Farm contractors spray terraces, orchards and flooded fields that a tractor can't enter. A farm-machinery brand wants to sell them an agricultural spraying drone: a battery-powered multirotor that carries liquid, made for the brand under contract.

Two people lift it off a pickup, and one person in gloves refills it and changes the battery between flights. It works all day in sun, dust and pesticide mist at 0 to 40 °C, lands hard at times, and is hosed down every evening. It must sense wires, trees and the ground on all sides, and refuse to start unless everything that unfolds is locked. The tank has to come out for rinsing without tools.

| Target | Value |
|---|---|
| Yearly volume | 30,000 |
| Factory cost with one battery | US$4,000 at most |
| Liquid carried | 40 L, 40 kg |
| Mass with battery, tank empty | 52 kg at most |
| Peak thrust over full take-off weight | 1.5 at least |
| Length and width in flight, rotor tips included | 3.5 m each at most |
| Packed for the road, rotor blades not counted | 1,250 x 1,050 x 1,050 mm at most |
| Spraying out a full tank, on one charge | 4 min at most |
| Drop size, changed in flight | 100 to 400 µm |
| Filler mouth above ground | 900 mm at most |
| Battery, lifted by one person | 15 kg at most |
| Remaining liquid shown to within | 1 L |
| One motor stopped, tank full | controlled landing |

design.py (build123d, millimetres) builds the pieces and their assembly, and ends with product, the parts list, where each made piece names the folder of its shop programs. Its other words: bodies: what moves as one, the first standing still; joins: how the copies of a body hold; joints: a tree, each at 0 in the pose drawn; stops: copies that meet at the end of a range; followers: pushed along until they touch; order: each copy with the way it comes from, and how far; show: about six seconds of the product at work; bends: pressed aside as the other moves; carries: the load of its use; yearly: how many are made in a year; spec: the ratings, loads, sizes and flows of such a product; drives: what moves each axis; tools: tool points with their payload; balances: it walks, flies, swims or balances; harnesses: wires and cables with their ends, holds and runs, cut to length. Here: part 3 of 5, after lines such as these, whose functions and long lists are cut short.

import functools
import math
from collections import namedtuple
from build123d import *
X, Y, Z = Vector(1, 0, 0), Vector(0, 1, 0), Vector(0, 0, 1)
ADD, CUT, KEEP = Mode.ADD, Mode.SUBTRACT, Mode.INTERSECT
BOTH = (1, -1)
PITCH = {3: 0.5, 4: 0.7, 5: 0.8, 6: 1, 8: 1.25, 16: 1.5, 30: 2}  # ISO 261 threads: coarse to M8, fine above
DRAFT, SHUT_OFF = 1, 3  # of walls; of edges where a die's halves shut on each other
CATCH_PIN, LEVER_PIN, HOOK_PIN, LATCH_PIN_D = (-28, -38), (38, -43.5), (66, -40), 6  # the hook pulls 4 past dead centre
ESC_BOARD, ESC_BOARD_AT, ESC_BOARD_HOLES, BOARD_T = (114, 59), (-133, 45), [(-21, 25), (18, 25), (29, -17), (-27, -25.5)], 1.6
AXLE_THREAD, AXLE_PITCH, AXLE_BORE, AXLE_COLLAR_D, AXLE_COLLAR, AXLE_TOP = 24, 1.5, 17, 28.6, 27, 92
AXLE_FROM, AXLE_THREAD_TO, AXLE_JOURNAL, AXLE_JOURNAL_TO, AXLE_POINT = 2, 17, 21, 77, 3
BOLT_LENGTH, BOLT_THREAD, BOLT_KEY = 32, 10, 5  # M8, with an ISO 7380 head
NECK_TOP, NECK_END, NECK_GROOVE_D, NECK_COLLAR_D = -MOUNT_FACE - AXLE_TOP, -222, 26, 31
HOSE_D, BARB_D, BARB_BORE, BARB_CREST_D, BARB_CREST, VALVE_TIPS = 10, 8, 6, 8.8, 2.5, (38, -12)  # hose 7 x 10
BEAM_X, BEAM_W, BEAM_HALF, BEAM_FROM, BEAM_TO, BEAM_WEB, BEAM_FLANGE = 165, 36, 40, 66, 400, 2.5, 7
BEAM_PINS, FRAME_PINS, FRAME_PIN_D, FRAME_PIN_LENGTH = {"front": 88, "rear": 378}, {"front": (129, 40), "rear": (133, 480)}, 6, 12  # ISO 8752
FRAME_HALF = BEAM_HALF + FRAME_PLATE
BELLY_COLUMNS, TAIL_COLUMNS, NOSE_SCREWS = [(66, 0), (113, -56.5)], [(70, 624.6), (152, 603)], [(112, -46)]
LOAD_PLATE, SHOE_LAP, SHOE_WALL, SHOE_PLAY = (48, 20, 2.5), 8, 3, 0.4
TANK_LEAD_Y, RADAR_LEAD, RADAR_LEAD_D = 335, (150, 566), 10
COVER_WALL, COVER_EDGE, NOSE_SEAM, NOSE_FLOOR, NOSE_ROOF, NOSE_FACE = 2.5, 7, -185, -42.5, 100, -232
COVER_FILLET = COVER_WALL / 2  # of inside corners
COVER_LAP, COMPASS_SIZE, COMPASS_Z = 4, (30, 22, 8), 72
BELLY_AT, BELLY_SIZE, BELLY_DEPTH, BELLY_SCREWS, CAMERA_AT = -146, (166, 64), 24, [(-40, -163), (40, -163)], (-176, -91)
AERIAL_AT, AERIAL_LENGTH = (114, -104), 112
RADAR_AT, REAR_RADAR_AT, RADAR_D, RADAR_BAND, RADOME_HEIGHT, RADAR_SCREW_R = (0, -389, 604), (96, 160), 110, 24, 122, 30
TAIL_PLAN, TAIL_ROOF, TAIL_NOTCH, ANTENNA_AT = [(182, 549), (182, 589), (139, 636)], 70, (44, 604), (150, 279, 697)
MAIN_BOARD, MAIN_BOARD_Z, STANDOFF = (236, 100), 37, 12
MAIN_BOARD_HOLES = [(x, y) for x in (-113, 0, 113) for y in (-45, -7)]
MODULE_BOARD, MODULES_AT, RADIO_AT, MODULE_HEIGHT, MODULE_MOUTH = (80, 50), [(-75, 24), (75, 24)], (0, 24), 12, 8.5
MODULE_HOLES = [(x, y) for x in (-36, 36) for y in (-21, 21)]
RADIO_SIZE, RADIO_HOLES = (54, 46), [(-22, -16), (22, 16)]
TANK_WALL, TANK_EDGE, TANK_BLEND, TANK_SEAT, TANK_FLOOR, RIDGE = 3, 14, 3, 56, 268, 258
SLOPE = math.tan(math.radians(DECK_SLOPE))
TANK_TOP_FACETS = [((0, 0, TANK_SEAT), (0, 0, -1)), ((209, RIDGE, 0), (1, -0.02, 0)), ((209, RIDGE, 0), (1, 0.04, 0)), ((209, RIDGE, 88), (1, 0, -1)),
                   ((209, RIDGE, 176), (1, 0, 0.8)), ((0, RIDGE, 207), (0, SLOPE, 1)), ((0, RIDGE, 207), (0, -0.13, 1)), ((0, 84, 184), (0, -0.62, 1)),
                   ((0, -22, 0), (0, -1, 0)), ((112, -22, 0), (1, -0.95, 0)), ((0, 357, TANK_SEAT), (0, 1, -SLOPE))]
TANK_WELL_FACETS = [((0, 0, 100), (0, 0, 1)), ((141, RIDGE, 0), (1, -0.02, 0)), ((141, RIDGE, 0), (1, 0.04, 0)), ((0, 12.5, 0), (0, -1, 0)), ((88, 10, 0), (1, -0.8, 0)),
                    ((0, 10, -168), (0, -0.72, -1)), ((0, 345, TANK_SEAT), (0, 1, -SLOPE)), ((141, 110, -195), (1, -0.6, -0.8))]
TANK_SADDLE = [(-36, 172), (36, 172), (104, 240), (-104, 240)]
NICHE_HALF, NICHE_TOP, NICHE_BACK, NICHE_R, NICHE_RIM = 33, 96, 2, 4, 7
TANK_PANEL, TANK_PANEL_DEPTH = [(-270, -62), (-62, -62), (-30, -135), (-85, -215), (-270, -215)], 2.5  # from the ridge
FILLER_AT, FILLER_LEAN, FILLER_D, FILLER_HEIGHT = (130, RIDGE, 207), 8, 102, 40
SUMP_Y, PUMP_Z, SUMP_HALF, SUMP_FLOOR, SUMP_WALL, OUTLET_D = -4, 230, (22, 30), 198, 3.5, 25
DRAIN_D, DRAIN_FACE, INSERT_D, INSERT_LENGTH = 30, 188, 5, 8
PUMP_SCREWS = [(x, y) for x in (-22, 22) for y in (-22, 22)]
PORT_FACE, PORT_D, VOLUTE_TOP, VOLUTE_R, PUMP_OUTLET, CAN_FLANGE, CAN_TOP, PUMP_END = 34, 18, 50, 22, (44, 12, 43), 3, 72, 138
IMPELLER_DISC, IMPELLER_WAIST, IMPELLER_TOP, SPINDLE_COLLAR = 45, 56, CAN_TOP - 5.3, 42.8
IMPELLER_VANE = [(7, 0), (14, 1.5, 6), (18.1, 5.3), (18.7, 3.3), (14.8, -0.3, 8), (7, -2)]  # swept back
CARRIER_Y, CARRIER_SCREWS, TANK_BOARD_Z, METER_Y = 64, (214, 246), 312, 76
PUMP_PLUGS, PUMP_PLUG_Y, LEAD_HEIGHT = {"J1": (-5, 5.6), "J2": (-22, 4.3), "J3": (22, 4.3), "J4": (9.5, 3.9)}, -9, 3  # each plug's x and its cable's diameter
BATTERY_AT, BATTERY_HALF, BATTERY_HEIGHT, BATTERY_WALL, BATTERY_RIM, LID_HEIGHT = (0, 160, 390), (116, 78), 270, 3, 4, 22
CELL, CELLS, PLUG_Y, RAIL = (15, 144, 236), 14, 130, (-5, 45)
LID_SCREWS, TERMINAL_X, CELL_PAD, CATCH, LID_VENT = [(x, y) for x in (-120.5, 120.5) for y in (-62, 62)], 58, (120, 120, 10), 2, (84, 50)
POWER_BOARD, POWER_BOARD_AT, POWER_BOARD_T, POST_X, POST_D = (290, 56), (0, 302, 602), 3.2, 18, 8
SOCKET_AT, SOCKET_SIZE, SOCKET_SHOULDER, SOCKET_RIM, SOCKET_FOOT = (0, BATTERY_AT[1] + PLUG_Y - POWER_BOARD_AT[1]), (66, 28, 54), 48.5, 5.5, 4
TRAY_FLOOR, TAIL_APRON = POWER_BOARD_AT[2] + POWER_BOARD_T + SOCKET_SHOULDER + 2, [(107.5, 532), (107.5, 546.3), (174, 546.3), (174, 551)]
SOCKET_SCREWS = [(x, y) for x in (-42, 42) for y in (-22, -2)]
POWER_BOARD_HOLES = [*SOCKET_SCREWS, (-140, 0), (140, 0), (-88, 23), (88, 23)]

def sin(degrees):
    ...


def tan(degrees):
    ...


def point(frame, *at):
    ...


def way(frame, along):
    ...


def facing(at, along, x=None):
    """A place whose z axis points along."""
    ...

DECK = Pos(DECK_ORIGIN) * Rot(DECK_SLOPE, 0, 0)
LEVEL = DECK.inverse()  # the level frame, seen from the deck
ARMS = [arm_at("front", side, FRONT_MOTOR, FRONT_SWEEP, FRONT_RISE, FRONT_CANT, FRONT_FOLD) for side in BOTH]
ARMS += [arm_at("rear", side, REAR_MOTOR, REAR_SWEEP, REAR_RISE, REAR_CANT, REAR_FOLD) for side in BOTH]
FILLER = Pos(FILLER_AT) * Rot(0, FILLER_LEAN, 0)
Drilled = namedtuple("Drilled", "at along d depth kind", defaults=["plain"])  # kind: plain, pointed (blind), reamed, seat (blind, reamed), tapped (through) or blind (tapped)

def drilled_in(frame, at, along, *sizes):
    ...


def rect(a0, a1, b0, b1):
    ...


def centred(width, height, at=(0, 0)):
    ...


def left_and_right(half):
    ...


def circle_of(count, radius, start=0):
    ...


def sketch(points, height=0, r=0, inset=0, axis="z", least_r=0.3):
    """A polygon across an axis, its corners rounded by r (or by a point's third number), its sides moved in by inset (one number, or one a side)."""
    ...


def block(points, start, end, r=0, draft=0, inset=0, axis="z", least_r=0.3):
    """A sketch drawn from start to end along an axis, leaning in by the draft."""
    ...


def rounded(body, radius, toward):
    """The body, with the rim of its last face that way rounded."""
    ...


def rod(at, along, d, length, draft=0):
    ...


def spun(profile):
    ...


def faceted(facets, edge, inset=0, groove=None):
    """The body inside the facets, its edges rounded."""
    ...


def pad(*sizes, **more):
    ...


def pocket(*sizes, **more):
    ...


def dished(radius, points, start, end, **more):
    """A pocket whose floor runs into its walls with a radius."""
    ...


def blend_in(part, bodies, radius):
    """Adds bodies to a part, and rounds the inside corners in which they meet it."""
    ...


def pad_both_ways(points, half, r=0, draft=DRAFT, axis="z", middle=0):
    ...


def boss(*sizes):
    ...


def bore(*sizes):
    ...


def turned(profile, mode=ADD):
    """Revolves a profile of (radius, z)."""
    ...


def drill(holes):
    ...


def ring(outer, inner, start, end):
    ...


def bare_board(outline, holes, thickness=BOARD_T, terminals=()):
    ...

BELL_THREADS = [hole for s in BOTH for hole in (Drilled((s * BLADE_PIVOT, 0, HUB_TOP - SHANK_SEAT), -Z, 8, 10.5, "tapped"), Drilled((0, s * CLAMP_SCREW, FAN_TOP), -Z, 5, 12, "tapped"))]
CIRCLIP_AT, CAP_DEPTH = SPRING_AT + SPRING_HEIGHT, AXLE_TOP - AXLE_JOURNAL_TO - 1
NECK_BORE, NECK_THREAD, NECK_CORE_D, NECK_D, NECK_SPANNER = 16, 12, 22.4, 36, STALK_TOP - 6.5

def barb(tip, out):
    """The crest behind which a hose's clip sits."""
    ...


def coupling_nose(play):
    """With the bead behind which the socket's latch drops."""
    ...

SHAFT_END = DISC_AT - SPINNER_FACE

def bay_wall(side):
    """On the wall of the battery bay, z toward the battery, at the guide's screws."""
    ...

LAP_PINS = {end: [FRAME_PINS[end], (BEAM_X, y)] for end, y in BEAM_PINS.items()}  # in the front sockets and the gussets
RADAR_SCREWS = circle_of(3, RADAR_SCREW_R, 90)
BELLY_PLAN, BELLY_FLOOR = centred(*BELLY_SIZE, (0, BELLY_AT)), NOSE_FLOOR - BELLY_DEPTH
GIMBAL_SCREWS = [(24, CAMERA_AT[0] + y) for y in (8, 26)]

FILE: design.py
def make_compass():
    with BuildPart() as part:
        pad(centred(*COMPASS_SIZE[:2]), 0, COMPASS_SIZE[2], r=3)
    return part.part


def make_aerial():
    with BuildPart() as part:
        turned([(0, 10), (4, 10), (4, 0), (8, 0), (8, -18), (6.5, -24), (6, -AERIAL_LENGTH, 3), (0, -AERIAL_LENGTH)])
    return part.part


def make_radar():
    """Base band, and a column with a phased array on each of its four faces."""
    with BuildPart() as part:
        turned([(0, 0), (RADAR_D / 2, 0, 1), (RADAR_D / 2, RADAR_BAND), (RADAR_D / 2 - 2.6, RADAR_BAND), (RADAR_D / 2 - 2.8, RADAR_BAND + 6), (0, RADAR_BAND + 6)])
        pad(centred(66, 66), RADAR_BAND, RADAR_BAND + 108, r=6)
        drill([Drilled((x, y, 0), Z, 4, 10) for x, y in RADAR_SCREWS])
    return part.part


def make_radome():
    foot, top = RADAR_D / 2 - 0.5, RADAR_D / 2 - 0.5 - RADOME_HEIGHT * tan(2)
    with BuildPart() as part:
        turned([(foot, 0), (top, RADOME_HEIGHT, 6), (0, RADOME_HEIGHT), (0, RADOME_HEIGHT - 2), (top - 2, RADOME_HEIGHT - 2, 4), (foot - 2, 0)])
    return part.part


ANTENNAS = {side: LEVEL * Pos(side * ANTENNA_AT[0], *ANTENNA_AT[1:]) for side in BOTH}


@functools.cache
def tail_top_skin(inset=0):
    """Notched for the battery's plug, with a level pad for each antenna."""
    plan = left_and_right([TAIL_NOTCH, (TAIL_NOTCH[0], TAIL_PLAN[0][1]), *TAIL_PLAN])
    hood = block(plan, BEAM_HALF, TAIL_ROOF - inset, r=7, draft=[2, 2, 18, 30, 35, 30, 18, 2, 2, 2], inset=inset, least_r=max(inset, 0.3))
    pads = [rod((seat.position.X, seat.position.Y, 56), Z, 43 - 2 * inset, 30, 2).split(Plane(seat * Pos(0, 0, -inset)), Keep.BOTTOM) for seat in ANTENNAS.values()]
    with BuildPart() as skin:
        add([rounded(body, COVER_FILLET, Z) if inset == COVER_WALL else body for body in (hood, *pads)])
    return skin.part


def tail_tray(inset=0, top=BEAM_HALF + 1):
    """The level floor of the notch, from which water runs off forward."""
    plan = rect(-TAIL_NOTCH[0], TAIL_NOTCH[0], 520, TAIL_NOTCH[1])
    lean = (BEAM_HALF - 20) * tan(2)
    return block(plan, 20, top, 7, -2, lean + inset - COVER_WALL).split(Plane(LEVEL * Pos(0, 0, TRAY_FLOOR + inset)))


def socket_opening():
    middle = point(LEVEL, 0, BATTERY_AT[1] + PLUG_Y, TRAY_FLOOR + COVER_WALL / 2)
    return block(centred(*SOCKET_SIZE[:2], (0, middle.Y)), 20, BEAM_HALF, r=4, draft=-2, inset=-0.3)


def make_tail_top():
    """Closes the rear frame between the gussets, on a bead of sealant that is not drawn"""
    with BuildPart() as part:
        add(tail_top_skin())
        add(tail_top_skin(COVER_WALL), mode=CUT)
        pad(left_and_right(TAIL_APRON), BEAM_HALF, BEAM_HALF + COVER_WALL, draft=2)
        add(tail_tray(0, BEAM_HALF))
        add(rounded(tail_tray(COVER_WALL, TAIL_ROOF), COVER_FILLET, -Z).split(Plane.XY.offset(BEAM_HALF + 3), Keep.BOTTOM), mode=CUT)
        add(socket_opening(), mode=CUT)
        apron_root = [edge for edge in part.edges() if edge.length > 100 and math.dist(tuple(edge.center())[1:], (TAIL_PLAN[0][1], BEAM_HALF + COVER_WALL)) < 0.5]
        fillet(apron_root, COVER_FILLET)
        for x, y in left_and_right(TAIL_COLUMNS):
            add(rod((x, y, BEAM_HALF), Z, 12.4, 40, -DRAFT) & tail_top_skin(COVER_WALL / 2))
            bore((x, y, BEAM_HALF + COVER_WALL), Z, 8.4, 40, -DRAFT)
            bore((x, y, BEAM_HALF), Z, 4.5, 3)
        add([rod(point(seat, 0, 0, -COVER_WALL / 2) - Z * 5, Z, 9, 10) for seat in ANTENNAS.values()], mode=CUT)
    return part.part


def tail_bottom_skin(inset=0):
    return block(left_and_right([(TAIL_PLAN[0][0], 520), *TAIL_PLAN[1:]]), BEAM_HALF, inset - FRAME_HALF - COVER_WALL, 7, DRAFT, inset)


def tail_mouth():
    return block(rect(-200, 200, 500, TAIL_PLAN[0][1]), BEAM_HALF, -50, draft=-SHUT_OFF)


def make_tail_bottom():
    with BuildPart() as part:
        add(tail_bottom_skin())
        fillet(part.edges().group_by(Axis.Z)[0], 3)
        add(rounded(tail_bottom_skin(COVER_WALL), COVER_FILLET, -Z), mode=CUT)
        add(tail_mouth(), mode=CUT)
        add([rod((x, y, -FRAME_HALF), -Z, d, 3) for x, y, d in [(*RADAR_LEAD, RADAR_LEAD_D + 5), *((*at, 4.5) for at in left_and_right(TAIL_COLUMNS))]], mode=CUT)
    return part.part


def make_satellite_antenna():
    with BuildPart() as part:
        turned([(0, -10), (4, -10), (4, 0), (20, 0), (19, 32, 3), (0, 32)])
    return part.part


# ---------------------------------------------------------------- electronics

def make_distribution_board():
    return bare_board(centred(*MAIN_BOARD), DISTRIBUTION_HOLES)


DISTRIBUTION_HOLES = [*MAIN_BOARD_HOLES, *((x + u, y + v) for x, y in MODULES_AT for u, v in MODULE_HOLES), *((RADIO_AT[0] + u, RADIO_AT[1] + v) for u, v in RADIO_HOLES)]


def make_avionics_board():
    return bare_board(centred(*MODULE_BOARD), MODULE_HOLES)


def make_spray_board():
    return bare_board(centred(*MODULE_BOARD), MODULE_HOLES)


def make_pump_board():
    return bare_board(centred(*MODULE_BOARD), MODULE_HOLES)


def make_power_board():
    return bare_board(centred(*POWER_BOARD), POWER_BOARD_HOLES, POWER_BOARD_T, [(POST_D, left_and_right([(POST_X, SOCKET_AT[1])]))])


MODULE_PLAN = centred(MODULE_BOARD[0] + 6, MODULE_BOARD[1] + 6)


def make_module_cover():
    """Closes over a module's board, with an opening for its plugs; z from the board's upper face."""
    with BuildPart() as part:
        pad(MODULE_PLAN, -6, MODULE_HEIGHT, r=3, draft=DRAFT)
        dished(1, MODULE_PLAN, -6, MODULE_HEIGHT - 2, r=3, draft=DRAFT, inset=2, least_r=1.5)
        pocket(rect(-32.5, 32.5, -32, -22), -6, MODULE_MOUTH, draft=DRAFT)
        add([block(centred(1.6, 36, (x, 0)), MODULE_HEIGHT - 1, MODULE_HEIGHT + 1.5, draft=3) for x in range(-24, 25, 8)])
        for x, y in MODULE_HOLES:
            boss((x, y, 0), Z, 6.4, MODULE_HEIGHT - 1, -DRAFT)
            bore((x, y, 0), Z, 3.3, MODULE_HEIGHT, -0.6)
    return part.part


def lead_holes(length=4):
    return [rod((x, -MODULE_BOARD[1] / 2, LEAD_HEIGHT), -Y, d, length) for x, d in PUMP_PLUGS.values()]


def make_module_seal():
    """Between the pump board's cover and its carrier, and round the four cables in the cover's opening. Drawn free."""
    floor, edge = CARRIER_Y + 3 - TANK_BOARD.position.Y - BOARD_T, -MODULE_BOARD[1] / 2
    with BuildPart() as part:
        pad(MODULE_PLAN, floor, -5.5, r=3, draft=DRAFT, inset=-0.6)
        pocket(MODULE_PLAN, floor, -5.5, r=3, draft=-DRAFT, inset=2.6)
        pad(rect(-32.6, 32.6, edge - 3.5, edge - 0.5), -6, MODULE_MOUTH + 0.2, draft=DRAFT)
        add(lead_holes(), mode=CUT)
    return part.part


def make_radio_module():
    with BuildPart() as part:
        pad(centred(*RADIO_SIZE), 0, 14, r=3)
        add([block(centred(1.6, 40, (x, 0)), 13, 18) for x in range(-10, 11, 5)])
        drill([Drilled((x, y, 0), Z, 3, 7) for x, y in RADIO_HOLES])
    return part.part


def make_damper():
    """A rubber bobbin that keeps the rotors' shaking from the inertial sensors."""
    with BuildPart() as part:
        turned([(0, -6), (1.5, -6), (1.5, 0), (3.5, 0), (3.5, STANDOFF), (1.5, STANDOFF), (1.5, STANDOFF - 7), (0, STANDOFF - 7)])
    return part.part


def make_standoff():
    """M3, male below and female above."""
    with BuildPart() as part:
        pad(circle_of(6, 3.1), 0, STANDOFF)
        boss((0, 0, 0), -Z, 3, 6)
        bore((0, 0, STANDOFF), -Z, 3, 8)
    return part.part


# ---------------------------------------------------------------- tank and pumps

SUMP = Pos(0, SUMP_Y, 0)
TANK_HOLES = [drilled_in(LEVEL * SUMP, (0, 0, TANK_FLOOR), Z, OUTLET_D, TANK_WALL + 2)]
STARTS, LEAD, THREAD_AT, THREAD_DEPTH = 4, 12, FILLER_HEIGHT - 7, 2.4  # the filler's interrupted thread


def thread_lugs(section, half_angle):
    """A lug for each start; the section is (radius, height over the bearing flank)."""
    turns = [half_angle * k / 2 for k in range(-2, 3)]
    lug = Solid.make_loft([Pos(0, 0, THREAD_AT + LEAD * turn / 360) * Rot(0, 0, turn) * sketch(section, axis="y").outer_wire() for turn in turns])
    return [Rot(0, 0, 360 * k / STARTS) * lug for k in range(STARTS)]


@functools.cache
def tank_skin(inset=0, neck=FILLER_HEIGHT):
    """A wide top with a saddle and a niche for the front load cell, a well between the beams, and the threaded filler."""
    floor = (tuple(point(LEVEL, 0, 0, TANK_FLOOR)), (0, -SLOPE, -1))
    r = FILLER_D / 2 - inset
    with BuildPart() as skin:
        add(faceted(TANK_TOP_FACETS, TANK_EDGE, inset, Solid.extrude(sketch(TANK_SADDLE, -50, 20, -TANK_EDGE, "y"), Y * 500)))
        add(faceted([*TANK_WELL_FACETS, floor], TANK_EDGE, inset))
        fillet(skin.edges(Select.NEW), TANK_BLEND + inset)
        niche = block(rect(-NICHE_HALF, NICHE_HALF, 30, NICHE_TOP), NICHE_BACK + inset, -40, NICHE_R, [0, -2, 0, -2], -inset, "y")
        add(niche.fillet(NICHE_R - 2 + inset, niche.edges().group_by(Axis.Y)[-1]), mode=CUT)
        fillet(skin.edges(Select.NEW), NICHE_RIM - inset)
        for side in BOTH:
            wall = Pos(side * 141, RIDGE, 0) * Rot(0, 0, -side * math.degrees(0.02))
            add(wall * block(TANK_PANEL, -side * (TANK_PANEL_DEPTH + inset), side * 2, 20, -50, -0.36 * inset, "x"), mode=CUT)
        add(FILLER * spun([(0, -40), (r + 4, -40), (r + 4, 13 - 0.2 * inset), (r, 22 - 0.2 * inset), (r, neck), (0, neck)]))
        fillet(skin.edges(Select.NEW), TANK_BLEND + inset)
        if not inset:
            add([FILLER * lug for lug in thread_lugs([(r - 1, 0), (r + THREAD_DEPTH, 0), (r + THREAD_DEPTH, 1.2), (r - 1, 3)], 18)])
    return skin.part


def make_tank():
    with BuildPart() as part:
        add(tank_skin())
        add(tank_skin(TANK_WALL, FILLER_HEIGHT + 1), mode=CUT)
        drill(TANK_HOLES)
    return part.part


def make_tank_shoe():
    """Welded under the tank, which slides down the deck until the shoe has a rear load plate in its mouth; the battery then bars its way back. From the plate's upper rear edge."""
    half, low = LOAD_PLATE[1] / 2 + SHOE_PLAY, -LOAD_PLATE[2] - SHOE_PLAY
    with BuildPart() as part:
        pad_both_ways(rect(-half - SHOE_WALL, half + SHOE_WALL, low - SHOE_WALL, 0), 14, draft=[DRAFT, DRAFT, 0, DRAFT], axis="y")
        split(bisect_by=Plane.XZ.offset(SHOE_LAP), keep=Keep.BOTTOM)
        pocket(rect(-half, half, low, 1), 0, -SHOE_LAP, draft=-8, axis="y")
        add([block(rect(side * 1.5, side * half, low, 1), SHOE_WALL, 14, draft=-DRAFT, axis="y") for side in BOTH], mode=CUT)
    return part.part


CAP_SEAL, GASKET_T, CAP_SKIRT, CAP_BORE_R, CAP_LUG = 2, 3, FILLER_HEIGHT - 16, FILLER_D / 2 + THREAD_DEPTH + 0.6, 12
CAP_TOP = FILLER_HEIGHT + CAP_SEAL + 2.5


def cap_windows():
    """The cores that form the lugs' bearing flanks come through the cap's top, outside the filler's neck."""
    cores = thread_lugs([(FILLER_D / 2 + 0.5, 0), (CAP_BORE_R + 0.3, 0), (CAP_BORE_R + 0.5, 14), (FILLER_D / 2 + 0.5 - 14 * tan(SHUT_OFF), 14)], CAP_LUG + 3)
    ends = block(centred(2 * FILLER_D, 2 * CAP_BORE_R * sin(CAP_LUG)), THREAD_AT - 1, THREAD_AT + 15, draft=-SHUT_OFF)
    return [(core & Rot(0, 0, 360 * k / STARTS) * ends).solid() for k, core in enumerate(cores)]


def make_tank_cap():
    """Its lugs turn under the filler's thread and squeeze the gasket by a third; the vent sits in its knob."""
    r, under = CAP_BORE_R, FILLER_HEIGHT + CAP_SEAL
    with BuildPart() as part:
        turned([(r + 0.3, CAP_SKIRT), (r + 3, CAP_SKIRT), (r + 2.7, CAP_TOP, 1), (28, CAP_TOP), (27, CAP_TOP + 13, 3), (4.2, CAP_TOP + 13), (4.2, CAP_TOP + 10.5), (24.6, CAP_TOP + 10.5),
                (25.6, under), (r, under)])
        add(thread_lugs([(FILLER_D / 2 + 0.6, 1), (r + 1, 1), (r + 1, -4), (FILLER_D / 2 + 0.6, -2)], CAP_LUG - 0.5))
        add(cap_windows(), mode=CUT)
        add([Rot(0, 0, 60 * k) * block(rect(26.5, 33, -1.4, 1.4), CAP_TOP - 1, CAP_TOP + 10, r=1, draft=DRAFT) for k in range(6)])
        add([Rot(0, 0, 45 + 90 * k) * block(rect(48, 51, -12, 12), CAP_TOP - 1, CAP_TOP + 8, r=1, draft=2) for k in range(4)])
    return part.part


GASKET_D = (2 * CAP_BORE_R + 1, FILLER_D - 10)


def make_cap_gasket():
    return ring(*GASKET_D, 0, GASKET_T)


def make_vent_valve():
    with BuildPart() as part:
        turned([(2.5, -4.5), (4.2, -4.5), (5, -2.5), (4.2, -2.5), (4.2, 0), (8, 0), (6, 2.5), (2.5, 2.5)])
    return part.part


PUMPS = {side: SUMP * facing((0, 0, PUMP_Z), X * side, Y) for side in BOTH}
SUMP_PLAN = centred(2 * SUMP_HALF[0], 2 * SUMP_HALF[1], (0, SUMP_Y))
SUMP_BACK = SUMP_Y + SUMP_HALF[1] + 12
SUMP_HOLES = [Drilled((0, SUMP_Y, DRAIN_FACE), Z, DRAIN_D, SUMP_FLOOR + SUMP_WALL + 2 - DRAIN_FACE, "tapped")]

def make_sump(cast=False):
    """Welded under the tank's outlet; a pump is screwed to each side, and the strainer into its floor."""
    with BuildPart() as part:
        pad(SUMP_PLAN, TANK_FLOOR, SUMP_FLOOR, r=6, draft=DRAFT)
        pad(SUMP_PLAN, TANK_FLOOR, TANK_FLOOR - 3, r=6, draft=2, inset=-7)
        for pump in PUMPS.values():
            add([pump * rod((x, y, 17), Z, d, PORT_FACE - 17, DRAFT) for x, y, d in [(0, 0, 28), *((*at, 10) for at in PUMP_SCREWS)]])
        boss((0, SUMP_Y, DRAIN_FACE), Z, DRAIN_D + 6, SUMP_FLOOR + 1 - DRAIN_FACE, -DRAFT)
        add([rod((0, SUMP_BACK, z), -Y, 8.6, 15, -DRAFT) for z in CARRIER_SCREWS])
        pocket(SUMP_PLAN, TANK_FLOOR, SUMP_FLOOR + SUMP_WALL, r=6, draft=DRAFT, inset=SUMP_WALL)
        for pump in PUMPS.values():
            add([pump * rod((0, 0, PORT_FACE), -Z, PORT_D + 0.3, 18, 0.6), pump * rod((0, 0, PORT_FACE), -Z, PORT_D + 5.2, 1.6)], mode=CUT)
            add([pump * rod((x, y, PORT_FACE), -Z, INSERT_D, 11) for x, y in PUMP_SCREWS], mode=CUT)
        add([rod((0, SUMP_BACK, z), -Y, 3.2, 12) for z in CARRIER_SCREWS], mode=CUT)
        bore((0, SUMP_Y, SUMP_FLOOR + SUMP_WALL), -Z, DRAIN_D - PITCH[DRAIN_D], 15, DRAFT)
        if not cast:
            drill(SUMP_HOLES)
    return part.part


def make_strainer():
    """A mesh cup on a winged drain plug; its mouth stands in the tank's outlet. z from the sump's drain face."""
    r, top, neck = DRAIN_D / 2, TANK_FLOOR + TANK_WALL - DRAIN_FACE, OUTLET_D / 2 - 0.1
    with BuildPart() as part:
        turned([(0, -5), (r + 6, -5), (r + 6, 0), (r + 2.5, 0), (r + 2.5, -1.6), (r, -1.6), (r, 12), (neck, 13), (neck, top - 1), (neck - 1, top), (neck - 1.5, top), (neck - 1.5, 14), (0, 14)])
        pad(centred(5, 42), -5, -19, r=2, draft=2)
        add([Rot(0, 0, 30 * k) * block(centred(40, 3), 17, top - 8) for k in range(6)], mode=CUT)
    return part.part


def make_insert():
    return ring(INSERT_D, 4, -INSERT_LENGTH, 0)


def make_pump_volute():
    x, y, z = PUMP_OUTLET
    with BuildPart() as part:
        turned([(6.2, PORT_FACE - 8), (PORT_D / 2 - 0.2, PORT_FACE - 8), (PORT_D / 2, PORT_FACE), (VOLUTE_R + 3.6, PORT_FACE), (VOLUTE_R + 4.2, z), (VOLUTE_R + 4, VOLUTE_TOP), (6, VOLUTE_TOP)])
        add([rod((u, v, z), Z * s, 11.2, length, DRAFT) for u, v in PUMP_SCREWS for s, length in ((1, VOLUTE_TOP - z), (-1, z - PORT_FACE))])
        boss((10, y, z), X, BARB_D, x - 10)
        barb(PUMP_OUTLET, X)
        turned([(0, PORT_FACE + 3), (VOLUTE_R - 0.2, PORT_FACE + 3), (VOLUTE_R, VOLUTE_TOP - 1.6), (VOLUTE_R + 2.5, VOLUTE_TOP - 1.6), (VOLUTE_R + 2.5, VOLUTE_TOP), (0, VOLUTE_TOP)], CUT)
        pad(centred(13, 2), PORT_FACE + 3, PORT_FACE - 4, draft=DRAFT)  # bridges the inlet and carries the spindle's front end
        turned([(0, PORT_FACE - 2), (1.5, PORT_FACE - 1), (3.4, PORT_FACE + 2), (3.3, SPINDLE_COLLAR), (2.05, SPINDLE_COLLAR), (2.05, SPINDLE_COLLAR - 4), (0, SPINDLE_COLLAR - 4)])
        bore((x, y, z), -X, BARB_BORE, x - 10, 0.55)
        add([rod((u, v, z), Z * s, 4.3, 10, -DRAFT) for u, v in PUMP_SCREWS for s in BOTH], mode=CUT)
    return part.part


def make_pump_can():
    """The thin cup between the two magnet rings; it carries the rear end of the impeller's spindle."""
    with BuildPart() as part:
        pad(centred(55, 55), VOLUTE_TOP, VOLUTE_TOP + CAN_FLANGE, r=6, draft=2)
        turned([(0, VOLUTE_TOP - 1.5), (VOLUTE_R - 0.1, VOLUTE_TOP - 1.5), (VOLUTE_R - 0.1, VOLUTE_TOP + 1), (12.8, VOLUTE_TOP + 1), (12.5, CAN_TOP - 3), (4, CAN_TOP - 3), (3.9, CAN_TOP + 2), (0, CAN_TOP + 2)])
        bore((0, 0, VOLUTE_TOP - 2), Z, 22, CAN_TOP - VOLUTE_TOP - 3, DRAFT)
        bore((0, 0, CAN_TOP - 6), Z, 4.1, 6)
        add([rod((x, y, VOLUTE_TOP), Z, 4.5, CAN_FLANGE) for x, y in PUMP_SCREWS], mode=CUT)
    return part.part


def make_impeller():
    with BuildPart() as part:
        turned([(2.16, IMPELLER_DISC), (20, IMPELLER_DISC), (19.9, IMPELLER_DISC + 2.2), (6, IMPELLER_DISC + 2.2, 1.2), (5.9, 53), (4.98, 53), (4.85, IMPELLER_TOP), (2.16, IMPELLER_TOP), (2.05, IMPELLER_WAIST)])
        blend_in(part, [Rot(0, 0, 60 * k) * block(IMPELLER_VANE, IMPELLER_DISC + 1, PORT_FACE + 4, r=0.6, draft=DRAFT) for k in range(6)], 0.9)
    return part.part


def make_pump_spindle():
    with BuildPart() as part:
        turned([(0, SPINDLE_COLLAR - 3.5), (1.6, SPINDLE_COLLAR - 3.5), (2, SPINDLE_COLLAR - 3), (2, SPINDLE_COLLAR), (4, SPINDLE_COLLAR), (4, IMPELLER_DISC - 0.2), (2, IMPELLER_DISC - 0.2), (2, CAN_TOP - 0.4), (1.6, CAN_TOP), (0, CAN_TOP)])
    return part.part


def make_inner_magnet():
    return ring(20, 10, 53, 66)


def make_outer_magnet():
    with BuildPart() as part:
        turned([(13.4, 54.5), (18, 54.5), (18, 78), (7, 78), (7, 83), (2.52, 83), (2.52, 75), (13.4, 75)])
        pad(rect(2.02, 4, -3, 3), 75, 83)  # lies on the shaft's flat
    return part.part


def make_pump_motor():
    face = VOLUTE_TOP + CAN_FLANGE
    with BuildPart() as part:
        pad(centred(55, 55), face, face + 4, r=6)
        turned([(0, face), (22, face), (22, 86), (24, 88), (24, PUMP_END, 4), (0, PUMP_END)])
        turned([(0, face), (19.5, face), (19.5, 85), (2.55, 85), (2.55, 94.9), (13.1, 94.9), (13.1, 128.1), (0, 128.1)], CUT)
        add([rod((x, y, face), Z, 4.5, 4) for x, y in PUMP_SCREWS], mode=CUT)
    return part.part


def make_pump_rotor():
    with BuildPart() as part:
        turned([(0, 75), (2.5, 75), (2.5, 95), (13, 95), (13, 128), (0, 128)])
        pocket(rect(2, 4, -3, 3), 75, 83)
    return part.part


TANK_BOARD = facing((0, CARRIER_Y + 11, TANK_BOARD_Z), Y, -X)
METER_SCREWS = [(s * 20, 266) for s in BOTH]
CARRIER_PLAN = left_and_right([(28, 202), (28, 268), (46, 280), (46, 344)])


def make_board_carrier():
    """Stands behind the sump and carries the tank's board and the flow meter."""
    with BuildPart() as part:
        pad(CARRIER_PLAN, CARRIER_Y, CARRIER_Y + 3, r=6, draft=2, axis="y")
        for z in CARRIER_SCREWS:
            boss((0, SUMP_BACK, z), Y, 14, CARRIER_Y - SUMP_BACK + 1, -DRAFT)
            bore((0, SUMP_BACK + 3, z), Y, 9, 30, -DRAFT)
            bore((0, SUMP_BACK, z), Y, 4.5, 3)
        for x, y in MODULE_HOLES:
            boss(point(TANK_BOARD, x, y, 0), -Y, 6.4, 9, -DRAFT)
            bore(point(TANK_BOARD, x, y, 0), -Y, 2.3, 9.5)
        for x, z in METER_SCREWS:
            boss((x, CARRIER_Y, z), -Y, 8.4, 8, DRAFT)
            bore((x, CARRIER_Y + 3, z), -Y, 3.2, 11)
    return part.part


METER_INLETS = {side: Vector(point(pump, PUMP_OUTLET).X, METER_Y - 8, point(pump, PUMP_OUTLET).Z) for side, pump in PUMPS.items()}
METER_OUTLETS = {side: Vector(side * 54, METER_Y + 15, 268) for side in BOTH}


def make_flow_meter():
    with BuildPart() as part:
        pad(rect(-64, 64, 204, 258), METER_Y, METER_Y + 30, r=8, axis="y")
        pad(rect(-26, 26, 222, 256), CARRIER_Y + 3, METER_Y, r=3, axis="y")
        pad(rect(-26, 26, 250, 272), CARRIER_Y + 3, CARRIER_Y + 7, r=3, axis="y")
        for side in BOTH:
            inlet, outlet = METER_INLETS[side], METER_OUTLETS[side]
            add([rod(inlet, Y, BARB_D, 9), rod(outlet, -Z, 18, 19)])
            barb(inlet, -Y)
            add(Pos(outlet) * spun([(0, -10), *coupling_nose(0), (0, 0)]), mode=CUT)
            bore(inlet, Y, BARB_BORE, 20)
            bore(outlet, -Z, BARB_BORE, outlet.Z - inlet.Z)
            pocket(rect(side * 38, side * 59, inlet.Z - 4, inlet.Z + 4), METER_Y + 10, METER_Y + 20, axis="y")
        drill([Drilled((x, CARRIER_Y + 3, z), Y, 4.5, 5) for x, z in METER_SCREWS])
    return part.part


# ---------------------------------------------------------------- battery

BATTERY = Pos(BATTERY_AT)
BATTERY_PLAN = centred(2 * BATTERY_HALF[0], 2 * BATTERY_HALF[1])
LID_PLAN = left_and_right([(BATTERY_HALF[0], -BATTERY_HALF[1]), BATTERY_HALF, (39, BATTERY_HALF[1]), (39, PLUG_Y + 19)])
CELL_TOP, HANDLE_X = BATTERY_WALL + CELL[2], 70


def make_battery_case():
    with BuildPart() as part:
        pad(BATTERY_PLAN, BATTERY_HEIGHT, 0, r=9, draft=0.55)
        for side in BOTH:
            rails = [block(centred(7, 4, (side * BATTERY_HALF[0], y)), BATTERY_HEIGHT - 1, BATTERY_HEIGHT - 100, draft=0.55) for y in RAIL]  # run between the guide's cheeks
            ribs = [block(centred(7, 4, (x, side * BATTERY_HALF[1])), BATTERY_HEIGHT - 1, 30, draft=[0.55 * -side, 0.55, 0.55 * side, 0.55]) for x in range(-80, 81, 32)]
            blend_in(part, rails + ribs, BATTERY_WALL / 4)
        pad(BATTERY_PLAN, BATTERY_HEIGHT, BATTERY_HEIGHT - 3, r=9, draft=2, inset=-BATTERY_RIM)
        for x, y in LID_SCREWS:
            boss((x, y, BATTERY_HEIGHT), -Z, 8.6, 3, 2)
            bore((x, y, BATTERY_HEIGHT), -Z, 4.2, 3)
        dished(BATTERY_WALL / 2, BATTERY_PLAN, BATTERY_HEIGHT, BATTERY_WALL, r=9, draft=0.55, inset=BATTERY_WALL)
    return part.part


def make_battery_lid():
    top = BATTERY_HEIGHT + LID_HEIGHT
    with BuildPart() as part:
        pad(LID_PLAN, BATTERY_HEIGHT, top, r=9, draft=3)
        fillet(part.edges().group_by(Axis.Z)[-1], 4)
        for x, y in LID_SCREWS:
            boss((x, y, BATTERY_HEIGHT), Z, 8.6, 13, DRAFT)
            pad(rect(x, x - math.copysign(7, x), y - 1.5, y + 1.5), BATTERY_HEIGHT, BATTERY_HEIGHT + 13, draft=DRAFT)
            bore((x, y, BATTERY_HEIGHT), Z, 3.2, 11)
        dished(BATTERY_WALL / 2, LID_PLAN, BATTERY_HEIGHT, top - BATTERY_WALL, r=9, draft=3, inset=BATTERY_WALL)
        add([rod((x, y, top), -Z, d, 4) for x, y, d in ((HANDLE_X, 0, 4.5), (-HANDLE_X, 0, 4.5), (0, 50, 14.4), (*LID_VENT, 8.4))], mode=CUT)
        bore((*LID_VENT, top), -Z, 18, 0.5, 10)
    return part.part


HANDLE_ARCH, HANDLE_OPENING, HANDLE_HALF = left_and_right([(HANDLE_X + 13, 0, 0), (HANDLE_X + 9, 53, 14)]), left_and_right([(59, -9, 0), (58, 37, 10)]), 11  # for a gloved hand


def make_battery_handle():
    with BuildPart() as part:
        pad_both_ways(HANDLE_ARCH, HANDLE_HALF, draft=[DRAFT, DRAFT, DRAFT, 0], axis="y")
        for side in BOTH:
            pocket(HANDLE_OPENING, 0, side * HANDLE_HALF, draft=-DRAFT, axis="y")
            hollow = (block(HANDLE_ARCH, side * HANDLE_HALF, side * 1.5, draft=DRAFT, inset=3, axis="y") - block(HANDLE_OPENING, side * HANDLE_HALF, 0, draft=-DRAFT, inset=-3, axis="y")).solid()
            add(hollow.fillet(1.5, [edge for edge in hollow.edges() if abs(edge.center().Y) < HANDLE_HALF - 1]), mode=CUT)
        for side in BOTH:
            boss((side * HANDLE_X, 0, 0), Z, 8, 17)
            bore((side * HANDLE_X, 0, 0), Z, 3.4, 15, 0.55)
    return part.part


def make_cell():
    with BuildPart() as part:
        add(rounded(block(centred(CELL[0], CELL[1]), 0, CELL[2], r=3), 1.5, -Z))
        add([block(centred(1, 40, (0, s * 36)), CELL[2], CELL[2] + 10) for s in BOTH])
    return part.part


def make_cell_pad():
    """Squeezed by a third between the cells and the case, with room left for them to swell."""
    with BuildPart() as part:
        pad(centred(*CELL_PAD[:2]), 0, CELL_PAD[2], r=5)
    return part.part


LINKS_FROM, LINKS_TO, TERMINAL_TOP, LUG_T = CELL_TOP + 10, CELL_TOP + 13, CELL_TOP + 21, 2
TERMINALS = left_and_right([(TERMINAL_X, 0, TERMINAL_TOP)])


def make_bus_plate():
    """Links the cells' tabs in series, and ends in two screw terminals."""
    with BuildPart() as part:
        pad(centred(214, 130), LINKS_FROM, LINKS_TO, r=4)
        for at in TERMINALS:
            boss(at, -Z, 14, TERMINAL_TOP - LINKS_TO)
            bore(at, -Z, 6, 10)
    return part.part


def make_battery_manager():
    """With the power button and the plug, whose neck is clamped between case and lid."""
    with BuildPart() as part:
        pad(rect(-50, 50, -40, 64), LINKS_TO + 2, BATTERY_HEIGHT + 10, r=3)
        pad(centred(2 * TERMINAL_X + 16, 24), TERMINAL_TOP, TERMINAL_TOP + LUG_T, r=3)
        pad(rect(-30, 30, 60, PLUG_Y + 12), BATTERY_HEIGHT, BATTERY_HEIGHT + LID_HEIGHT - BATTERY_WALL, r=3)
        pad(rect(-35.7, 35.7, 70, PLUG_Y + 15.7), BATTERY_HEIGHT, BATTERY_HEIGHT + 2, r=6)
        pad(centred(56, 18, (0, PLUG_Y)), BATTERY_HEIGHT + 2, BATTERY_HEIGHT - 30, r=3)
        boss((0, 50, BATTERY_HEIGHT + 10), Z, 14, LID_HEIGHT - 9)
        add([rod(at, Z, 6.6, LUG_T) for at in TERMINALS], mode=CUT)
    return part.part


def make_battery_socket():
    """Its feet are screwed to the frame through the board; the insert floats in the housing, on braids."""
    plan, top = centred(*SOCKET_SIZE[:2]), SOCKET_SIZE[2]
    with BuildPart() as part:
        pad(plan, 0, top, r=4)
        pad(plan, SOCKET_SHOULDER - 3, SOCKET_SHOULDER, r=4, inset=-SOCKET_RIM)
        pad(centred(93, SOCKET_SIZE[1]), 0, SOCKET_FOOT, r=4)
        pocket(centred(57, 19), top, 23, r=3)
        pocket(centred(61, 23), top, top - 2, r=5, draft=45)
        drill([Drilled((x - SOCKET_AT[0], y - SOCKET_AT[1], 0), Z, 3.4, SOCKET_FOOT) for x, y in SOCKET_SCREWS])
    return part.part


def make_socket_gasket():
    """Drawn free: the tail top squeezes it by a third."""
    with BuildPart() as part:
        pad(centred(*SOCKET_SIZE[:2]), 0, GASKET_T, r=4, inset=-SOCKET_RIM)
        pocket(centred(*SOCKET_SIZE[:2]), 0, GASKET_T, r=4)
    return part.part


def guide_screws(side):
    return [BATTERY.inverse() * DECK * spot for spot in bay_wall(side)]


FINGER_ROOT, FINGER_TOP, FINGER_HALF, FINGER_FACE = 236, {1: 322, -1: 286}, 15, BATTERY_HALF[0] + BATTERY_RIM + 0.3


def finger_window(side):
    """Lets the latch finger bend back."""
    middle = sum(RAIL) / 2
    return block(rect(middle - FINGER_HALF - 2, middle + FINGER_HALF + 2, FINGER_ROOT, FINGER_TOP[side] + 8), side * (FINGER_FACE + 2.8), side * 131, draft=-SHUT_OFF, axis="x")


def battery_guide(side):
    """Two cheeks guide the battery and carry its rim; a finger snaps over it. The left one locks until a thumb pushes its tab; the right one's slope yields to a pull. In the battery's frame."""
    wall, ledge, tip = Plane(guide_screws(side)[0]), BATTERY_HEIGHT - 3, BATTERY_HALF[0] + BATTERY_RIM - CATCH
    y0, y1, middle = RAIL[0] - 2.3, RAIL[1] + 2.3, sum(RAIL) / 2
    with BuildPart() as part:
        pad(rect(y0 - 8, y1 + 8, 172, ledge), side * 130, side * 120, r=2, axis="x")
        split(bisect_by=wall.offset(3), keep=Keep.BOTTOM)
        for a, b in ((y0 - 3.6, y0), (y1, y1 + 3.6)):
            pad(rect(a, b, 176, ledge), side * 126, side * (BATTERY_HALF[0] + 0.5), draft=[DRAFT, DRAFT, 0, DRAFT], axis="x")
            fillet(part.edges(Select.NEW).sort_by(SortBy.LENGTH)[-2:], 1.5)
        add(Pos(-side, 0, 0) * finger_window(side), mode=CUT)
        pad(rect(middle - FINGER_HALF, middle + FINGER_HALF, FINGER_ROOT - 5, FINGER_TOP[side]), side * 126, side * FINGER_FACE, r=2, draft=DRAFT, axis="x")
        add(finger_window(side), mode=CUT)
        root, nose = (3.3, 3.3) if side > 0 else (2, 5.8)
        pad([(side * 121, ledge + root), (side * tip, ledge + nose), (side * tip, ledge + nose + 1.2), (side * 121, ledge + 16)], middle - 6, middle + 6, axis="y")
        split(bisect_by=wall)
        drill([drilled_in(spot, (0, 0, 0), Z, 4.5, 3.2) for spot in guide_screws(side)])
    return part.part


def make_left_battery_guide():
    return battery_guide(1)


def make_right_battery_guide():
    return battery_guide(-1)


# ---------------------------------------------------------------- standard parts

BUTTON_HEADS = {3: (5.7, 1.65), 4: (7.6, 2.2), 5: (9.5, 2.75), 6: (10.5, 3.3), 8: (14, 4.4)}
CAP_HEADS = {3: (5.5, 3), 4: (7, 4), 5: (8.5, 5), 6: (10, 6)}
NUTS = {"ISO4032 M3": (3, 5.5, 2.4), "ISO10511 M4": (4, 7, 5), "ISO10511 M6": (6, 10, 7), "ISO4035 M8": (8, 13, 4)}


def make_screw(size):
    standard, sizes = size.split()
    d, length = map(float, sizes.lstrip("M").split("x"))
    head, high = CAP_HEADS[d] if standard == "ISO4762" else BUTTON_HEADS[d] if standard == "ISO7380" else (1.9 * d, 0.83 * d)
    crown = {"ISO4762": (0.9, 0.45), "ISO7380": (0.25, 0.28), "TAPPING": (0.55, 0.33)}[standard]
    tip = (0.1 * d, 0.8 * d) if standard == "TAPPING" else (0.38 * d, 0.12 * d)
    with BuildPart() as part:
        turned([(0, -length), (tip[0], -length), (d / 2, tip[1] - length), (d / 2, 0), (head / 2, 0), (head / 2, crown[0] * high), (crown[1] * head, high), (0, high)])
        pocket(circle_of(6, 0.36 * d), high, 0.4 * high)
    return part.part


def make_nut(size):
    d, flats, high = NUTS[size]
    with BuildPart() as part:
        with BuildSketch():
            RegularPolygon(flats / 2, 6, major_radius=False)
            Circle(d / 2, mode=CUT)
        extrude(amount=high)
    return part.part


def make_o_ring(inside, cord):
    with BuildPart() as part:
        Torus((inside + cord) / 2, cord / 2)
    return part.part


def make_spring_pin():
    """z from its outer end."""
    r = FRAME_PIN_D / 2 + 0.02
    with BuildPart() as part:
        turned([(1.8, 0), (r, 0), (r, 1.2 - FRAME_PIN_LENGTH), (r - 0.5, -FRAME_PIN_LENGTH), (1.8, -FRAME_PIN_LENGTH)])
        pocket(rect(0, 4, -0.3, 0.3), -FRAME_PIN_LENGTH, 0)
    return part.part


def make_dowel(length):
    r = LATCH_PIN_D / 2
    with BuildPart() as part:
        turned([(0, 0), (r - 0.6, 0), (r, 0.6), (r, length - 0.6), (r - 0.6, length), (0, length)])
    return part.part


# ---------------------------------------------------------------- pieces

BLACK, GREY, WHITE = "#26282a plastic", "#8e9294 plastic", "#eeeeea plastic"
BLACK_PAINT, ANODISED = "#26282a paint", "#26282a anodised aluminium"
CASTING, NYLON, COVER = "aluminium A380", "PA6-GF30", "ASA"
SPINNER = "sealed brushless motor with built-in driver, 52 V 300 W, 12000 rpm"
MOTOR_KIT = "frameless outrunner motor 10033, 36 slots, 42 poles, 48 rpm/V, 52 V 4000 W"


def made(material, finish, *names):
    return {name: {"folder": name.lower().replace(" ", "_"), "material": material, "finish": finish} for name in names}


def bought(what, material, finish, grams, *threads):
    return {"bought": what, "material": material, "finish": finish, "grams": grams, **({"threads": list(threads)} if threads else {})}


def thread(male, d, at, along, length, pitch=None):
    return {"male": male, "d": d, "pitch": pitch or PITCH[d], "from": tuple(Vector(at)), "to": tuple(Vector(at) + along * length)}


PIECES = {
    **made(CASTING, BLACK_PAINT, "Front frame", "Rear frame", "Hinge seat", "Arm root", "Latch lever", "Latch hook", "Motor mount", "Controller case", "Motor base", "Motor bell",
           "Blade clamp", "Tee", "Front left socket", "Front right socket", "Rear left socket", "Rear right socket"),
    **made("aluminium 6061-T6", "#3a3d42 anodised aluminium", "Left beam", "Right beam"),
    **made("aluminium 6061-T6", ANODISED, "Front crossbar", "Rear crossbar", "Stalk neck", "Landing hoop"),
    **made("aluminium 6061-T6", "aluminium", "Bearing sleeve"),
    **made("stainless steel 420", "stainless steel", "Blade sleeve"),
    **made("aluminium 7075-T6", ANODISED, "Motor axle"),
    **made("aluminium 5052-H32", ANODISED, "Gusset", "Fan cover", "Side plate"),
    **made("mild steel S235", "#3c3f41 paint", "Motor yoke"),
    **made("alloy steel 42CrMo4", "nickel", "Hinge pin"),
    **made("bolt steel 23MnB4", "zinc steel", "Blade bolt"),
    **made("acetal (POM)", BLACK, "Feed ring", "Atomizer disc"),
    **made("acetal (POM)", WHITE, "Blade washer"),
    **made(NYLON, WHITE, "Blade CCW", "Blade CW"),  # glass-filled nylon
    **made(NYLON, "#383b3a plastic", "Pod shell", "Stalk shell", "Stalk cover"),
    **made(NYLON, BLACK, "Radar hanger", "Radar stay", "Camera bracket", "Board carrier", "Left battery guide", "Right battery guide", "Battery handle"),
    **made("PPS-GF40", BLACK, "Pump volute", "Pump can", "Impeller"),
    **made(COVER, GREY, "Nose top", "Nose bottom", "Front cover", "Tail top", "Tail bottom", "Radome"),
    **made("PC-ABS V0", BLACK, "Module cover", "Battery case", "Battery lid"),
    **made("TPU", BLACK, "Front arm clip", "Rear arm clip", "Latch buffer"),  # 64 Shore D; the buffer 92 Shore A
    **made("rubber EPDM", "black rubber", "Foot", "Cable bung", "Edge bush", "Controller seal", "Module seal"),
    **made("foam", "black rubber", "Cap gasket", "Socket gasket", "Cell pad"),  # closed-cell polyethylene
    **made("HDPE", WHITE, "Tank"),
    **made("HDPE", BLACK, "Sump", "Tank shoe"),
    **made("PP", BLACK, "Tank cap"),
    **made("FR4", "green", "Controller board", "Distribution board", "Avionics board", "Spray board", "Pump board", "Power board"),  # their coating and potting are not drawn
    "Latch keeper": {"folder": "latch_keeper", "material": NYLON, "finish": BLACK, "flexible": True},
    "Red light": {"folder": "arm_light", "material": "PC", "finish": "#e8402a plastic"},
    "Green light": {"folder": "arm_light", "material": "PC", "finish": "#35d060 plastic"},
    **{f"{arm.name.capitalize()} tube": bought(f"carbon fibre tube 50 x 46 x 595, drilled for the {arm.name} arm", "carbon fibre", "#2e3033 plastic", 280) for arm in ARMS},
    "Motor stator": bought(MOTOR_KIT, "steel", "copper", 760),
    "Motor magnets": bought(MOTOR_KIT, "steel", "nickel", 215),
    "Bearing inner ring": {"bought": "BEARING 6805", "material": "stainless steel 420"},
    "Bearing outer ring": {"bought": "BEARING 6805", "material": "stainless steel 420"},  # sealed, with C3 play for the N7 seat
    "Axle cap": bought("blanking cap M24 x 1.5", "PA6", BLACK, 5, thread(False, AXLE_THREAD, (0, 0, -CAP_DEPTH), Z, CAP_DEPTH, AXLE_PITCH)),
    "Bearing spring": bought("nested wave spring 25.2 x 28.8, 4.5 free, 350 N at 3", "stainless spring steel 301", "stainless steel", 2),
    "Circlip": bought("circlip DIN 471 25 x 1.2", "stainless spring steel 301", "stainless steel", 2) | {"flexible": True},
    "Wave washer": bought("wave washer 13 x 24 x 0.4, 1.6 free, 200 N at 0.8", "stainless spring steel 301", "stainless steel", 1),
    "Hinge bush": bought("flanged plain bush ISO 3547 12 x 14 x 17, PTFE on bronze", "bronze", "bronze", 7),
    "Frame pin": bought("spring pin ISO 8752 6 x 12", "stainless spring steel 301", "stainless steel", 1.6),
    "Insert": {"bought": "INSERT M4x8"},
    "Bullet socket": bought("gold-plated angled board socket for a 5.5 mm bullet plug, 100 A", "brass", "brass", 4),
    "Signal socket": bought("angled M8 board socket, 6 pins, IP67", "PA6", BLACK, 3),
    "Tank socket": bought("M12 panel socket, 8 pins, IP67, with leads and an M16 x 1.5 thread", "brass", "nickel", 18, thread(True, 16, (0, 0, 0), -Z, 9)),
    "Cable seal": bought("slit two-cable rubber grommet for a 25 mm hole in a 7 mm wall", "rubber EPDM", "black rubber", 5),
    "Lead grommet": bought("rubber grommet for a 10 mm hole in a 4 mm wall", "rubber EPDM", "black rubber", 0.5),
    "Tie mount": bought("self-adhesive cable tie mount 10 x 10", "PA6", BLACK, 0.4),
    "Thermal pad": bought("soft thermal pad 34 x 33 x 1.5, 6 W/m K", "silicone", "grey rubber", 5),
    "Lock sensor": bought("flange-mounted Hall switch, on at 45 mT and off at 35, 5 V, potted with its lead", "PBT-GF30", BLACK, 6),
    "Lock magnet": {"bought": "MAGNET 3x2"},
    "Pin washer": bought("large washer ISO 7093 M6", "stainless steel 304", "stainless steel", 3),
    "Hose clip": bought("spring band hose clip 10 x 5", "stainless spring steel 301", "stainless steel", 1) | {"flexible": True},
    "Hose end": bought("end of the braided silicone hose 7 x 10, 8 bar", "silicone", "#e070a8 rubber", 0.4),
    "Hose coupling": bought("valved quick-coupling plug with an 8 mm barb", "acetal (POM)", BLACK, 4),
    "Valve": bought("solenoid valve 24 V 4 W, normally shut, Kv 0.9, PP body, FKM seat, 8 mm barbs", "PP", "#cdbf9a plastic", 60),
    "Atomizer motor": bought(SPINNER, "aluminium", BLACK_PAINT, 150, *(thread(False, 3, (0, s * 15, 0), Z, 7) for s in BOTH)),
    "Atomizer rotor": bought(SPINNER, "stainless steel 316", "stainless steel", 60, thread(False, 3, (0, 0, SHAFT_END), Z, 8)),
    "Pump motor": bought("flanged brushless motor 24 V 45 W, 9000 rpm", "aluminium", BLACK_PAINT, 230),
    "Pump rotor": bought("flanged brushless motor 24 V 45 W, 9000 rpm", "stainless steel 316", "stainless steel", 80),
    "Outer magnet": bought("magnetic coupling 0.2 N m", "stainless steel 316", "nickel", 70),
    "Inner magnet": bought("magnetic coupling 0.2 N m", "PPS-GF40", BLACK, 18),
    "Pump spindle": bought("ceramic spindle 4 x 33 with thrust collar", "ceramic", WHITE, 2),
    "Strainer": bought("screw-in strainer 25 x 70, 50 mesh, on a drain plug M30 x 2", "PP", BLACK, 24, thread(True, DRAIN_D, (0, 0, 0), Z, 12)),
    "Vent valve": bought("umbrella vent valve 8 mm", "silicone", "black rubber", 1),
    "Flow meter": bought("two-channel electromagnetic flow meter 5 V, with 8 mm barbs in and valved quick couplings out", "PP", BLACK, 260),
    "Front load cell": bought("bending-beam load cell 50 kg, high plate", "stainless steel 420", "stainless steel", 90),
    "Rear load cell": bought("bending-beam load cell 50 kg, low plate", "stainless steel 420", "stainless steel", 58),
    "Radar": bought("four-face phased-array radar module 24 GHz, 360 degrees, 12 V 12 W", "aluminium", "#4a4d50 paint", 420, *(thread(False, 4, (x, y, 0), Z, 10) for x, y in RADAR_SCREWS)),
    "Stereo camera": bought("stereo camera module with its own depth processor, 132 mm base, 12 V 3 W", "aluminium", BLACK_PAINT, 70),
    "Ground camera": bought("stereo camera module with its own depth processor, 96 mm base, 12 V 3 W", "aluminium", BLACK_PAINT, 55, *(thread(False, 3, (s * 33, 0, 9), -Z, 7) for s in BOTH)),
    "Gimbal stator": bought("gimbal servo motor 2204 with driver and magnetic encoder, hollow shaft, 12 V 3 W", "aluminium", BLACK_PAINT, 32,
                            *(thread(False, 3, (x, y - CAMERA_AT[0], BELLY_FLOOR - CAMERA_AT[1]), -Z, 7) for x, y in GIMBAL_SCREWS)),
    "Gimbal rotor": bought("gimbal servo motor 2204 with driver and magnetic encoder, hollow shaft, 12 V 3 W", "aluminium", "#4a4d50 paint", 14),
    "Pilot camera": bought("HD camera module with a D bore, its lead through the gimbal's shaft", "aluminium", BLACK_PAINT, 28),
    "Aerial": bought("dipole aerial 2.4 / 5.8 GHz on a spring base, M8 stud", "ASA", BLACK, 18, thread(True, 8, (0, 0, 0), Z, 10)),
    "Satellite antenna": bought("RTK helix antenna, M8 stud", "ASA", GREY, 30, thread(True, 8, (0, 0, 0), -Z, 10)),
    "Radio module": bought("video and control radio module 12 V 6 W", "aluminium", BLACK_PAINT, 60, *(thread(False, 3, (x, y, 0), Z, 7) for x, y in RADIO_HOLES)),
    "Standoff": bought("hexagon spacer M3 x 12, male and female", "brass", "nickel", 2, thread(True, 3, (0, 0, 0), -Z, 6), thread(False, 3, (0, 0, STANDOFF), -Z, 8)),
    "Damper": bought("silicone bobbin 7 x 12, M3 male and female", "silicone", "grey rubber", 2, thread(True, 3, (0, 0, 0), -Z, 6), thread(False, 3, (0, 0, STANDOFF), -Z, 7)),
    "Compass": bought("potted three-axis compass module with CAN, 12 V", "ASA", BLACK, 8),
    "Cell": bought("lithium polymer pouch cell 3.73 V 30 Ah, 12C, 20C for 10 s", "aluminium", "aluminium", 750),
    "Battery manager": bought("14S battery management unit 350 A, 600 A for 10 s, with protection, fuse, thermistors, power switch and blade plug", "aluminium", BLACK_PAINT, 380),
    "Bus plate": bought("laminated 14S bus bar with sense contacts and M6 terminals", "copper", "copper", 240, *(thread(False, 6, at, -Z, 10) for at in TERMINALS)),
    "Battery socket": bought("sealed blade socket 400 A, 600 A for 10 s, 80 V, with CAN contacts, floating 1.5 mm in a flanged housing", "PA6-GF30 V0", BLACK, 130),
    "Port seal": {"bought": "ORING 18x2", "material": "rubber FKM"},
    "Pump seal": {"bought": "ORING 44x2", "material": "rubber FKM"},
    "Drain seal": {"bought": "ORING 30x2", "material": "rubber FKM"},
    **{name: bought(f"hardened dowel pin ISO 8734, {LATCH_PIN_D} m6 x {length}, 50 HRC", "stainless steel 420", "stainless steel", round(0.22 * length))
       for name, length in (("Catch pin", 80), ("Lever pin", 32), ("Hook pin", 45))},
}
PIECES["Motor base"]["threads"] = [thread(False, AXLE_THREAD, (0, 0, AXLE_JOURNAL - 1), -Z, AXLE_JOURNAL + 1, AXLE_PITCH)]
PIECES["Motor axle"]["threads"] = [thread(True, AXLE_THREAD, (0, 0, AXLE_FROM), Z, AXLE_THREAD_TO - AXLE_FROM, AXLE_PITCH),
                                   thread(True, AXLE_THREAD, (0, 0, AXLE_TOP - AXLE_POINT), -Z, CAP_DEPTH - AXLE_POINT, AXLE_PITCH)]
PIECES["Blade bolt"]["threads"] = [thread(True, 8, (0, 0, -BOLT_LENGTH), Z, BOLT_THREAD)]
PIECES["Motor bell"]["threads"] = [thread(False, hole.d, hole.at, hole.along, hole.depth) for hole in BELL_THREADS]
PIECES["Stalk neck"]["threads"] = [thread(False, AXLE_THREAD, (0, 0, NECK_TOP + CAP_DEPTH), -Z, NECK_THREAD, AXLE_PITCH)]

# ---------------------------------------------------------------- assembly, step by step

PLACES, BODIES, JOINS, JOINTS, STOPS, DRIVES, FOLLOWERS, BENDS, ORDER = {}, {"frame": []}, [], [], [], [], [], [], []
FASTENERS = {"ISO4762": "Cap screw", "ISO7380": "Button screw", "TAPPING": "Tapping screw", "ISO4032": "Nut", "ISO10511": "Lock nut", "ISO4035": "Thin nut"}
HIGH_TENSILE = ("ISO7380 M5x12", "ISO4762 M5x14")  # class 10.9, zinc-flake coated: the frame's joints, at 7 kN each


def xyz(v):
    return [round(c, 4) for c in v]


def copy_of(piece, place, body="frame"):
    PLACES.setdefault(piece, []).append(place)
    name = f"{piece}-{len(PLACES[piece])}"
    BODIES.setdefault(body, []).append(name)
    return name


def put(steps, names, frame, side, travel):
    steps.append({"put": names, **({"from": xyz(way(frame, side)), "travel": travel} if any("put" in step for step in steps) else {})})


def fit(steps, piece, place, side=Z, travel=30, body="frame", join=None):
    """Puts one copy in from that side of its own place."""
    name = copy_of(piece, place, body)
    put(steps, [name], place, side, travel)
    if join:
        JOINS.append([name, *join])
    return name


def fit_group(steps, name, group, frame, side, travel):
    steps.append({"group": name, "steps": group})
    put(steps, ["@" + name], frame, side, travel)


def fasten(steps, size, frame, spots, side, body="frame"):
    """Screws or nuts that go in from one side. Every thread in metal without a lock nut takes threadlocker."""
    standard, sizes = size.split()
    piece = f"{FASTENERS[standard]} {sizes}"
    PIECES[piece] = {"bought": size, **dict(zip(("material", "finish"), ("alloy steel 42CrMo4", "zinc steel") if size in HIGH_TENSILE else ("stainless steel 304", "stainless steel")))}
    names = [copy_of(piece, frame * facing(at, side), body) for at in spots]
    put(steps, names, frame, side, float(sizes.partition("x")[2] or 9) + 1)
    return names


def hinge(name, on, frame, at=(0, 0, 0), axis=Z, **more):
    JOINTS.append({"name": name, "type": "hinge", "on": on, "moves": name, "at": xyz(point(frame, at)), "axis": xyz(way(frame, axis)), **more})


TIES = {}


def tie_mount(steps, name, on, frame, at, out, along):
    place = frame * facing(at, out, along)
    TIES[name] = fit(steps, "Tie mount", place, Z, 10, join=(on, "glue")), place


def hose_clip(steps, on, frame, tip, out, body="frame"):
    end = fit(steps, "Hose end", frame * facing(tip, out), Z, 8, body, (on, "press"))
    fit(steps, "Hose clip", frame * facing(tip, out), Z, 8, body, (end, "clamp"))


def frame_pin(at, side, into):
    fit(ORDER, "Frame pin", DECK * facing(at, side), Z, FRAME_PIN_LENGTH + 1, join=(into, "press"))


BEAMS, TANK_SOCKET = {1: "Left beam-1", -1: "Right beam-1"}, DECK * facing((BEAM_X, TANK_LEAD_Y, -BEAM_HALF), -Z, X)


def lap_pins(end, height, out):
    for side, beam in BEAMS.items():
        for (x, y), into in zip(LAP_PINS[end], (f"{end.capitalize()} frame-1", beam)):
            frame_pin((side * x, y, height), out, into)
